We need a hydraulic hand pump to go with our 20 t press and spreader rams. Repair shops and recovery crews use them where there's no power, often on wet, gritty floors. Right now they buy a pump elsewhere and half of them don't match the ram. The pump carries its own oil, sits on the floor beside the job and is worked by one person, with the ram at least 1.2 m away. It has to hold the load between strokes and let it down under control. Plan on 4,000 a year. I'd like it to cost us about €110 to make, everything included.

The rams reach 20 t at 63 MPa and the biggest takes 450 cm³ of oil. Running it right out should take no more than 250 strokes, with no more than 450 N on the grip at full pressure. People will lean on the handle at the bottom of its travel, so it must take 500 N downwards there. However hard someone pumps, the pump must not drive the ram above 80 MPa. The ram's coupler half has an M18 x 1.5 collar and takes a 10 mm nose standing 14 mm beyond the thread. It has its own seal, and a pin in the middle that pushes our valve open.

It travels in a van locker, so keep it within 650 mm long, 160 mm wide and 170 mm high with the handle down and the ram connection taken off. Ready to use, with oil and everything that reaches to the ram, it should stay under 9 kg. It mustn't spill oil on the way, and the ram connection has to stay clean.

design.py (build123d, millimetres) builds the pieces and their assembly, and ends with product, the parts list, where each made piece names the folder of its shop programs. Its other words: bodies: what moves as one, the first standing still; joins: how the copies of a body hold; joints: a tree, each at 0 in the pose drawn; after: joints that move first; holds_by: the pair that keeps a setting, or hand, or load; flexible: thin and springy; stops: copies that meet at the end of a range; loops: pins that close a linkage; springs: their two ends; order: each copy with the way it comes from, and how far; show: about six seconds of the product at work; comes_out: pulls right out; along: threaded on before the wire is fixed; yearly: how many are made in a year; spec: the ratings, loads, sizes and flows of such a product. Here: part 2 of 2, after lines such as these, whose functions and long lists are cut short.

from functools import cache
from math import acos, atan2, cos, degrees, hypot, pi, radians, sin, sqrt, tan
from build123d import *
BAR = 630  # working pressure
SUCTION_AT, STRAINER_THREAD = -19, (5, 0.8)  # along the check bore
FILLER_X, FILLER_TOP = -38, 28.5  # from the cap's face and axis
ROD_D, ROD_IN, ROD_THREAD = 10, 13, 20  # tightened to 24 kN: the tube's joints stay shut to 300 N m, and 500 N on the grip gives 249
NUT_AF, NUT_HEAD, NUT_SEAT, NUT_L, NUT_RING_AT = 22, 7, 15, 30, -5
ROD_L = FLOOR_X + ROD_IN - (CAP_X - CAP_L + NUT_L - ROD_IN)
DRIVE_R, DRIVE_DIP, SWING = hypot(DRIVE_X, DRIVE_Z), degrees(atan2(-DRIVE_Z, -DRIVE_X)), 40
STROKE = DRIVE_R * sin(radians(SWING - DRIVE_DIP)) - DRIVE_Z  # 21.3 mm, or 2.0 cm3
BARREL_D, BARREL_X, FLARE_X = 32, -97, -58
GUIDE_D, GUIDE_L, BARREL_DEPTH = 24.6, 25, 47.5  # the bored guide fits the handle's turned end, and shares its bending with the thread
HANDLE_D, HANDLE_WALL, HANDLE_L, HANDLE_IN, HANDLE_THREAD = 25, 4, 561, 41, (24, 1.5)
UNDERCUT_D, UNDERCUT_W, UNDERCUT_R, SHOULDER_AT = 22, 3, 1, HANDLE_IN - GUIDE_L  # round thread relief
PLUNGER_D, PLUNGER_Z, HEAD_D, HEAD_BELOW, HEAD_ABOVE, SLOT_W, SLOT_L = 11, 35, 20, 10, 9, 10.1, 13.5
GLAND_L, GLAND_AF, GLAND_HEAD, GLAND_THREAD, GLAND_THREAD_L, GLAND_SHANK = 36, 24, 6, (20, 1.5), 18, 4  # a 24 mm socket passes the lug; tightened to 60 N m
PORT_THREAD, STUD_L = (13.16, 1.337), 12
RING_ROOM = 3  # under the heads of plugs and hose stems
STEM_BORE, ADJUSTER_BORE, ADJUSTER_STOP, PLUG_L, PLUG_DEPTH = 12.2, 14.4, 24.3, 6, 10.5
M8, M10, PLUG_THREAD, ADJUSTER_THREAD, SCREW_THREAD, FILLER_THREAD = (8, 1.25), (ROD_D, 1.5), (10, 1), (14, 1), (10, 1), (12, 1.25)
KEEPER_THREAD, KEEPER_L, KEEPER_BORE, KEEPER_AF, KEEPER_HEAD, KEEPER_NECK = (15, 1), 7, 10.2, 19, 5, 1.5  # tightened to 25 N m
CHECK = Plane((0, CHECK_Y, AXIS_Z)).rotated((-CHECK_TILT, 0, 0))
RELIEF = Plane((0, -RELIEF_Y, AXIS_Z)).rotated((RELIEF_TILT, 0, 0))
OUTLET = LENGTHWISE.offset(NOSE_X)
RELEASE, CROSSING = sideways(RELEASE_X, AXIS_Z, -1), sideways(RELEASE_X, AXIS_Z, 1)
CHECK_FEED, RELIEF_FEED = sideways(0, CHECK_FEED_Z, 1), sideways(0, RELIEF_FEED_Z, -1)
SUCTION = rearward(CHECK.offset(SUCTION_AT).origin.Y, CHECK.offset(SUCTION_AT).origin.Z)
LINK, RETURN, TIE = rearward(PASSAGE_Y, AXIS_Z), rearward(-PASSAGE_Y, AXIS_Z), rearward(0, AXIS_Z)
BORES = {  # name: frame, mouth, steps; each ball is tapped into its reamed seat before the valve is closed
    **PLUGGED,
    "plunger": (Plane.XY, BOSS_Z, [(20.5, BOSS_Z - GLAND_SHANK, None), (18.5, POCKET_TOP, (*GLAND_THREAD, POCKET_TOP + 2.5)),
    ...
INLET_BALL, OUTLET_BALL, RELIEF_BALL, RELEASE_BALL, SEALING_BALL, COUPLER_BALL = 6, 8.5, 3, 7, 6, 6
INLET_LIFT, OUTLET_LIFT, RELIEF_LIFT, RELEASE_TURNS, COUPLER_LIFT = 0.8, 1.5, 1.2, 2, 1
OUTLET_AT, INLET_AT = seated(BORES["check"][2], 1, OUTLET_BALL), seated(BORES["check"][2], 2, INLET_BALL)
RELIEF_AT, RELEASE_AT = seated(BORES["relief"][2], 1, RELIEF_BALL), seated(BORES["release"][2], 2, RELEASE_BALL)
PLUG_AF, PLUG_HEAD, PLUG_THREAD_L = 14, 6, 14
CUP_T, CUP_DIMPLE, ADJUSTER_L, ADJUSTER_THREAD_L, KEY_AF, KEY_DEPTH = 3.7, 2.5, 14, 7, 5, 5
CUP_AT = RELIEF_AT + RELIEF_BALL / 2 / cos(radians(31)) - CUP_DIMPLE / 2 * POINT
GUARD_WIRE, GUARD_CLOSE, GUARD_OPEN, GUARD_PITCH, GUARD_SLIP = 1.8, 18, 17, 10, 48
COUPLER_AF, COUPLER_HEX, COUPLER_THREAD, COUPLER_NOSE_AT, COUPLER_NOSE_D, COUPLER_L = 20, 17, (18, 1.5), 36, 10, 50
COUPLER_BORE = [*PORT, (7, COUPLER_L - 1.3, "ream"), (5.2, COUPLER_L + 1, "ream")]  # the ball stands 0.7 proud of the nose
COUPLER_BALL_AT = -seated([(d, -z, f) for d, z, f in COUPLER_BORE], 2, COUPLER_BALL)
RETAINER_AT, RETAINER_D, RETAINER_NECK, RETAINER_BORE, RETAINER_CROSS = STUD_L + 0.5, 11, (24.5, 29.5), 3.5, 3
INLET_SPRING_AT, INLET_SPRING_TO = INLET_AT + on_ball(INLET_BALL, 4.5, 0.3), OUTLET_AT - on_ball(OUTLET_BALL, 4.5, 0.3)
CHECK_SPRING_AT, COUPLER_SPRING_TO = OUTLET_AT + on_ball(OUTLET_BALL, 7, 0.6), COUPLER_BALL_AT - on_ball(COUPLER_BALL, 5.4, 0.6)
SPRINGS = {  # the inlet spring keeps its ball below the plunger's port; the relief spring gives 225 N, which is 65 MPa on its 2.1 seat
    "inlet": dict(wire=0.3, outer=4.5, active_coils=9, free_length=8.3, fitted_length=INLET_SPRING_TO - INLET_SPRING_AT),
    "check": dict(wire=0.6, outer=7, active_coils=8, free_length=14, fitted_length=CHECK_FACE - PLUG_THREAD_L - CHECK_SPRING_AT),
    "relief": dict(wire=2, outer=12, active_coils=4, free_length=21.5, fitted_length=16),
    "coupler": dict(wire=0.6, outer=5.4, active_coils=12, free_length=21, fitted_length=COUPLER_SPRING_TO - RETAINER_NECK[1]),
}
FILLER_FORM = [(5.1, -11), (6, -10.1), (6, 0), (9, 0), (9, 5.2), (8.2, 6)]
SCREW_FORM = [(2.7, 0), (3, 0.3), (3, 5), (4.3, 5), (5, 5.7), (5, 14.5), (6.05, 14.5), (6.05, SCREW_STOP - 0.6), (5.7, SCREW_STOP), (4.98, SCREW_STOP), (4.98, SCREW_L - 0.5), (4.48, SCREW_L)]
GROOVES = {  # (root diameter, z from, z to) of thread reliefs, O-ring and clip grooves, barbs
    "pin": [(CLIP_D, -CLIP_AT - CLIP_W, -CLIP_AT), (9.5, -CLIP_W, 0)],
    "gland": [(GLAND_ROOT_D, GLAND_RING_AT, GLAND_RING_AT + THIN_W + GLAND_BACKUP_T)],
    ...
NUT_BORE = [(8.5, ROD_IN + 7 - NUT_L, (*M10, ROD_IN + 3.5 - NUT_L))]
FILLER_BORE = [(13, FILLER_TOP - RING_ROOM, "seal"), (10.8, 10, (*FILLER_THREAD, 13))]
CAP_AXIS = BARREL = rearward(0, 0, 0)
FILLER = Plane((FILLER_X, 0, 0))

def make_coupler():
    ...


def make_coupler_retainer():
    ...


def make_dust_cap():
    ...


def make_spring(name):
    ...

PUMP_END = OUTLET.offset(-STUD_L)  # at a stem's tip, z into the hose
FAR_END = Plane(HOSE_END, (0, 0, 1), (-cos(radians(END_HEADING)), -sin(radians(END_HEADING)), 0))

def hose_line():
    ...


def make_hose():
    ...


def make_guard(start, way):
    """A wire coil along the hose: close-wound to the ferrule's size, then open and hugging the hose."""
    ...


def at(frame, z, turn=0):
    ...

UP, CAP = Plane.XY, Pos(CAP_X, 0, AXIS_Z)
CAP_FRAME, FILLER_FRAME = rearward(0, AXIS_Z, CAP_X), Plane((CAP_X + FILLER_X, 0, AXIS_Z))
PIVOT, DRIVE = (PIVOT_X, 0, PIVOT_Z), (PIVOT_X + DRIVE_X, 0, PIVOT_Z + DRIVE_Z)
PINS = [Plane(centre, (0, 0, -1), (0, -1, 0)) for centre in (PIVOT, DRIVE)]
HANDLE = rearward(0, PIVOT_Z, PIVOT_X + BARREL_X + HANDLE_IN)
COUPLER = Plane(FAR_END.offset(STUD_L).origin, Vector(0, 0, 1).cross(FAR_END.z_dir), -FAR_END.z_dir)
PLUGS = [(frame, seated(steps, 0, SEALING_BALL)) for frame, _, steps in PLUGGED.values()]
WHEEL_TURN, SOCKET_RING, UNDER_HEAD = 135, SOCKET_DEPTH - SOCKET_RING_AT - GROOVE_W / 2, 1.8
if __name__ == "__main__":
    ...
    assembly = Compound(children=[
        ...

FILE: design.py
        Location() * make_hose(),  # Hose
        Location() * make_guard(GUARD_SLIP, 1),  # Pump end guard
        Location() * make_guard(hose_line().length - 23, -1),  # Coupler end guard
        at(COUPLER, 0) * make_coupler(),  # Coupler
        at(COUPLER, COUPLER_BALL_AT) * Sphere(COUPLER_BALL / 2),  # Coupler ball
        at(COUPLER, RETAINER_NECK[1]) * make_spring("coupler"),  # Coupler spring

        at(COUPLER, 0) * make_coupler_retainer(),  # Coupler retainer
        at(COUPLER, 0) * make_dust_cap(),  # Dust cap
    ])

BLUE, BLACK, ZINC = "#1236b0 paint", "blackened steel", "zinc steel"
FREE, IRON = "free-cutting steel 11SMnPb30", "ductile iron"


def thread(male, size, z0, z1, frame=Plane.XY):
    return {"male": male, "d": size[0], "pitch": size[1], "from": frame.offset(z0).origin, "to": frame.offset(z1).origin}


def tapped(frame, mouth, steps):
    """The threads of a stepped bore, each from the floor of the step above it."""
    tops = [mouth] + [floor for _, floor, _ in steps]
    return [thread(False, finish, top, finish[2], frame) for top, (_, _, finish) in zip(tops, steps) if isinstance(finish, tuple)]


def made(name, material, finish, *threads, **more):
    return {name: {"folder": name.lower().replace(" ", "_"), "material": material, "finish": finish, "threads": list(threads), **more}}


def seal(size):
    return {"bought": f"ORING {size}", "material": "rubber NBR"}  # 90 Shore A


def ball_valve(name, frame, z, lift):
    return {"name": name, "type": "slide", "on": "frame", "moves": name + " ball", "at": frame.offset(z).origin, "axis": frame.z_dir, "range": [0, lift], "holds_by": "load"}


def put(frame, travel, *copies, way=1):
    return [{"put": [copy], "from": frame.z_dir * way, "travel": travel} for copy in copies]


def coil(name, frame, z, start, end):
    ends = frame.offset(z).origin, frame.offset(z + SPRINGS[name]["fitted_length"]).origin
    return {"copy": f"{name.title()} spring-1", "from": [start, ends[0]], "to": [end, ends[1]]}


GUARD = {"bought": "hose spring guard for 17 mm hose, 210 long", "material": "spring steel", "finish": ZINC, "flexible": True, "grams": 46}
STROKE_UP, STROKE_DOWN = {"lever": SWING, "inlet": INLET_LIFT, "outlet": 0}, {"lever": 0, "inlet": 0, "outlet": OUTLET_LIFT}

product = {
    "name": "Hydraulic hand pump",
    "yearly": 4000,
    "pieces": {
        **made("Valve body", IRON, BLUE, *[t for b in BORES.values() for t in tapped(*b)]),
        **made("Reservoir", "structural steel S355", BLUE),
        **made("Rear cap", "cast iron", BLUE, *tapped(FILLER, FILLER_TOP, FILLER_BORE)),
        **made("Tie rod", "alloy steel 42CrMo4", BLACK, *[thread(True, M10, z, z + ROD_THREAD) for z in (0, ROD_L - ROD_THREAD)]),
        **made("Tie nut", FREE, BLACK, *tapped(UP, -NUT_L, NUT_BORE)),
        **made("Filler plug", FREE, BLACK, thread(True, FILLER_THREAD, FILLER_FORM[0][1], -RING_ROOM)),
        **made("Check plug", FREE, BLACK, thread(True, PLUG_THREAD, -PLUG_THREAD_L, -RING_ROOM)),
        **made("Inlet spring", "spring steel", "steel"),
        **made("Check spring", "spring steel", "steel"),
        **made("Relief cup", FREE, "steel"),

        **made("Relief spring", "spring steel", "steel"),
        **made("Relief adjuster", FREE, BLACK, thread(True, ADJUSTER_THREAD, 0, ADJUSTER_THREAD_L)),
        **made("Relief cover", "HDPE", "#c8382c plastic"),
        **made("Release screw", "steel C45", ZINC, thread(True, SCREW_THREAD, SCREW_FORM[3][1], GROOVES["screw"][0][1])),
        **made("Release keeper", FREE, BLACK, thread(True, KEEPER_THREAD, -KEEPER_L, -KEEPER_NECK)),
        **made("Release wheel", "zinc", "chrome"),
        **made("Gland", FREE, BLACK, thread(True, GLAND_THREAD, -GLAND_THREAD_L, -GLAND_SHANK)),
        **made("Plunger", "case-hardening steel 16MnCr5", "chrome"),
        **made("Handle socket", IRON, BLUE, thread(False, HANDLE_THREAD, -BARREL_X - GUIDE_L, -BARREL_X - BARREL_DEPTH + 3, BARREL)),
        **made("Pin", "case-hardening steel 16MnCr5", BLACK),
        **made("Handle", "alloy steel 42CrMo4", BLUE, thread(True, HANDLE_THREAD, 0, SHOULDER_AT - UNDERCUT_W)),
        **made("Grip", "TPE", "black plastic"),
        **made("Hose stem", FREE, ZINC, thread(True, PORT_THREAD, 0, STUD_L - RING_ROOM)),
        **made("Ferrule", "mild steel S235", ZINC, set=True),
        **made("Coupler", FREE, ZINC, *tapped(UP, 0, COUPLER_BORE), thread(True, COUPLER_THREAD, COUPLER_HEX + 3, COUPLER_NOSE_AT)),
        **made("Coupler spring", "spring steel", "steel"),
        **made("Coupler retainer", FREE, "steel"),
        **made("Dust cap", "LDPE", "#e2701e plastic", flexible=True),
        "Hose": {"bought": "hydraulic jack hose 1/4 inch, wire-braided, 700 bar, 17 mm outside, ends skived", "material": "rubber NBR", "finish": "black rubber", "grams": 560},
        "Pump end guard": GUARD,
        "Coupler end guard": GUARD,
        "Strainer": {"bought": "suction strainer M5, 5.5 x 35, 100 mesh", "material": "brass C260", "finish": "brass", "grams": 3, "threads": [thread(True, STRAINER_THREAD, -6, 0)]},
        "Back-up ring": {"bought": "back-up ring 11 x 15 x 1.5, scarf-cut", "material": "PA6", "finish": "white plastic", "flexible": True, "grams": 0.2},
        "Gland back-up ring": {"bought": "back-up ring 14.6 x 17 x 1, scarf-cut", "material": "PA6", "finish": "white plastic", "flexible": True, "grams": 0.1},
        "Wheel pin": {"bought": "spring pin ISO 8752 3 x 18", "material": "spring steel", "finish": BLACK, "grams": 0.7},
        "Reservoir seal": seal("54x2"), "Tie nut seal": seal("12.5x1.5"), "Filler seal": seal("10x2"), "Check plug seal": seal("8.5x1.5"), "Adjuster seal": seal("12x1.5"),
        "Stem seal": seal("9x2"), "Plunger seal": seal("10.5x2.5"), "Gland seal": seal("14.5x1.5"), "Port seal": seal("11.5x1.5"),
        "Inlet ball": {"bought": f"BALL {INLET_BALL}"}, "Outlet ball": {"bought": f"BALL {OUTLET_BALL}"}, "Release ball": {"bought": f"BALL {RELEASE_BALL}"},
        "Relief ball": {"bought": f"BALL {RELIEF_BALL}"}, "Sealing ball": {"bought": f"BALL {SEALING_BALL}"}, "Coupler ball": {"bought": f"BALL {COUPLER_BALL}"},
        "Passage plug": {"bought": f"ISO4026 M8x{PLUG_L}"}, "Clip": {"bought": "DIN6799 7"},
    },
    "bodies": {
        "frame": ["Valve body-1"],  # with the relief adjuster, which is set once at the works, and the hose as it lies
        "lever": ["Handle socket-1", "Handle-1", "Grip-1", "Pin-2", "Clip-2"],
        "plunger": ["Plunger-1"],
        "wheel": ["Release screw-1", "Release wheel-1", "Wheel pin-1", "Stem seal-1"],
        "filler": ["Filler plug-1", "Filler seal-1"],
        "inlet ball": ["Inlet ball-1"], "outlet ball": ["Outlet ball-1"], "relief ball": ["Relief ball-1", "Relief cup-1"],
        "return ball": ["Release ball-1"], "coupler ball": ["Coupler ball-1"],
    },
    "joins": [
        ["Grip-1", "Handle-1", "press"], ["Relief cover-1", "Valve body-1", "press"], ["Coupler retainer-1", "Coupler-1", "press"],
        ["Wheel pin-1", "Release screw-1", "press"], ["Wheel pin-1", "Release wheel-1", "press"],  # the pin is 3.3 when free, and drawn as fitted
        ["Dust cap-1", "Coupler-1", "press"],  # pulled off by hand for use, and then hangs on its tether
        *[[f"Ferrule-{k}", other, "crimp"] for k in (1, 2) for other in ("Hose-1", f"Hose stem-{k}")],
    ],
    "joints": [
        {"name": "lever", "type": "hinge", "on": "frame", "moves": "lever", "at": PIVOT, "axis": [0, 1, 0], "range": [0, SWING], "holds_by": "hand"},
        {"name": "plunger", "type": "slide", "on": "frame", "moves": "plunger", "at": DRIVE, "axis": [0, 0, 1], "range": [0, STROKE]},
        {"name": "release", "type": "screw", "on": "frame", "moves": "wheel", "at": RELEASE.origin, "axis": RELEASE.z_dir, "pitch": SCREW_THREAD[1], "range": [0, 360 * RELEASE_TURNS]},
        {"name": "filler", "type": "screw", "on": "frame", "moves": "filler", "at": FILLER_FRAME.origin, "axis": [0, 0, 1], "pitch": FILLER_THREAD[1], "range": [0, 9 * 360], "comes_out": True},  # two turns let air in along its thread
        ball_valve("inlet", CHECK, INLET_AT, INLET_LIFT),
        ball_valve("outlet", CHECK, OUTLET_AT, OUTLET_LIFT),
        ball_valve("relief", RELIEF, RELIEF_AT, RELIEF_LIFT),
        {**ball_valve("return", RELEASE, RELEASE_AT, RELEASE_TURNS), "after": {"release": 360 * RELEASE_TURNS}},
        {**ball_valve("coupler", COUPLER, COUPLER_BALL_AT, COUPLER_LIFT), "axis": -COUPLER.z_dir},  # the ball or pin of the ram's half opens it
    ],
    "loops": [{"between": ["plunger", "lever"], "type": "slot", "at": DRIVE, "axis": [0, 1, 0], "along": [1, 0, 0]}],
    "stops": [
        *[{"joint": "lever", "at": angle, "between": ["Handle socket-1", "Valve body-1"]} for angle in (0, SWING)],
        {"joint": "release", "at": 0, "between": ["Release screw-1", "Release ball-1"]},
        {"joint": "release", "at": 360 * RELEASE_TURNS, "between": ["Release screw-1", "Release keeper-1"]},
        {"joint": "filler", "at": 0, "between": ["Filler plug-1", "Rear cap-1"]},
        {"joint": "outlet", "at": OUTLET_LIFT, "between": ["Outlet ball-1", "Check plug-1"]},
        {"joint": "relief", "at": RELIEF_LIFT, "between": ["Relief cup-1", "Relief adjuster-1"]},
        {"joint": "coupler", "at": COUPLER_LIFT, "between": ["Coupler ball-1", "Coupler retainer-1"]},
    ],
    "springs": [
        coil("inlet", CHECK, INLET_SPRING_AT, "inlet ball", "outlet ball"),
        coil("check", CHECK, CHECK_SPRING_AT, "outlet ball", "frame"),
        coil("relief", RELIEF, CUP_AT + CUP_T, "relief ball", "frame"),
        coil("coupler", COUPLER, RETAINER_NECK[1], "frame", "coupler ball"),
    ],
    "order": [
        {"put": ["Valve body-1"]},
        *[step for k, (frame, _) in enumerate(PLUGS, 1) for step in put(frame, 40, f"Sealing ball-{k}", f"Passage plug-{k}")],
        {"group": "check plug", "steps": [{"put": ["Check plug-1"]}, *put(CHECK, 40, "Check plug seal-1", way=-1)]},
        *put(CHECK, 70, "Inlet ball-1", "Inlet spring-1", "Outlet ball-1", "Check spring-1", "@check plug"),
        *put(RELIEF, 60, "Relief ball-1", "Relief cup-1", "Relief spring-1"),
        {"group": "adjuster", "steps": [{"put": ["Relief adjuster-1"]}, *put(RELIEF, 20, "Adjuster seal-1")]},
        *put(RELIEF, 30, "@adjuster", "Relief cover-1"),
        {"group": "release valve", "steps": [{"put": ["Release screw-1"]}, *put(RELEASE, 50, "Stem seal-1")]},
        *put(RELEASE, 50, "Release ball-1", "@release valve", "Release keeper-1", "Release wheel-1"),
        {"put": ["Wheel pin-1"], "from": RELEASE.x_dir.rotate(Axis((0, 0, 0), RELEASE.z_dir), WHEEL_TURN), "travel": 30},
        *put(TIE, 40, "Reservoir seal-1", "Strainer-1", "Tie rod-1"),
        *put(TIE, ROD_L, "Reservoir-1"),
        {"group": "rear cap", "steps": [{"put": ["Rear cap-1"]}, *put(TIE, 20, "Reservoir seal-2", way=-1)]},
        {"group": "tie nut", "steps": [{"put": ["Tie nut-1"]}, *put(TIE, 40, "Tie nut seal-1", way=-1)]},
        *put(TIE, 70, "@rear cap", "@tie nut"),
        {"group": "filler plug", "steps": [{"put": ["Filler plug-1"]}, *put(UP, 20, "Filler seal-1", way=-1)]},
        *put(UP, 30, "@filler plug"),
        {"group": "gland", "steps": [{"put": ["Gland-1"]}, *put(UP, 15, "Plunger seal-1", "Back-up ring-1"), *put(UP, 15, "Gland back-up ring-1", "Gland seal-1", way=-1)]},
        *put(UP, 120, "@gland", "Plunger-1", "Handle socket-1"),
        *put(PINS[0], 50, "Pin-2", "Pin-1"),
        *put(UP, 20, "Clip-2", "Clip-1"),
        *put(HANDLE, 130, "Handle-1", "Grip-1"),
        {"group": "hose", "steps": [
            {"put": ["Hose-1"]}, {"put": ["Pump end guard-1"], "along": "Hose-1"}, {"put": ["Coupler end guard-1"], "along": "Hose-1"},
            *put(PUMP_END, 50, "Ferrule-1", "Hose stem-1", "Port seal-1", way=-1), *put(FAR_END, 50, "Ferrule-2", "Hose stem-2", "Port seal-2", way=-1)]},
        *put(OUTLET, 20, "@hose"),
        {"group": "coupler", "steps": [{"put": ["Coupler-1"]}, *put(COUPLER, 50, "Coupler ball-1", "Coupler spring-1", "Coupler retainer-1", way=-1)]},
        *put(COUPLER, 70, "@coupler", "Dust cap-1"),
    ],
    "spec": {
        "mates": [["Valve body-1", "G1/4"], ["Coupler-1", "M18x1.5"]],
        "work": [{"drive": "lever", "by": "arm", "out": "plunger", "travel": 21, "newtons": BAR / 10 * pi * PLUNGER_D**2 / 4}],
        "loads": [{"joint": "lever", "newtons": 500}, *[{"in": copy, "bar": BAR} for copy in ("Valve body-1", "Gland-1", "Hose stem-1", "Coupler-1")]],
        "flows": [
            {"of": "hydraulic oil", "bar": BAR, "in": SUCTION.offset(-10).origin, "out": RELIEF_FEED.offset(10).origin, "open": {"inlet": INLET_LIFT}, "shut": {"inlet": 0}},
            {"of": "hydraulic oil", "bar": BAR, "in": CHECK_FEED.offset(9).origin, "out": OUTLET.offset(-25).origin, "open": {"outlet": OUTLET_LIFT}, "shut": {"outlet": 0}},
            {"of": "hydraulic oil", "bar": BAR, "in": OUTLET.offset(-25).origin, "out": COUPLER.offset(COUPLER_L + 1.2).origin,
             "open": {"coupler": COUPLER_LIFT}, "shut": {"coupler": 0}},
            {"of": "hydraulic oil", "bar": BAR, "in": OUTLET.offset(-25).origin, "out": RETURN.offset(-3).origin,
             "open": {"release": 360 * RELEASE_TURNS, "return": RELEASE_TURNS}, "shut": {"release": 0, "return": 0}},
            {"of": "hydraulic oil", "bar": BAR, "in": RELIEF_FEED.offset(10).origin, "out": RETURN.offset(-3).origin, "open": {"relief": RELIEF_LIFT}, "shut": {"relief": 0}},
        ],
    },
    "show": [
        {"move": STROKE_UP, "seconds": 1}, {"move": STROKE_DOWN, "seconds": 1}, {"move": STROKE_UP, "seconds": 1}, {"move": STROKE_DOWN, "seconds": 1},
        {"move": {"outlet": 0, "release": 360 * RELEASE_TURNS, "return": RELEASE_TURNS}, "seconds": 1.2}, {"move": {"release": 0, "return": 0}, "seconds": 1.2},
    ],
}
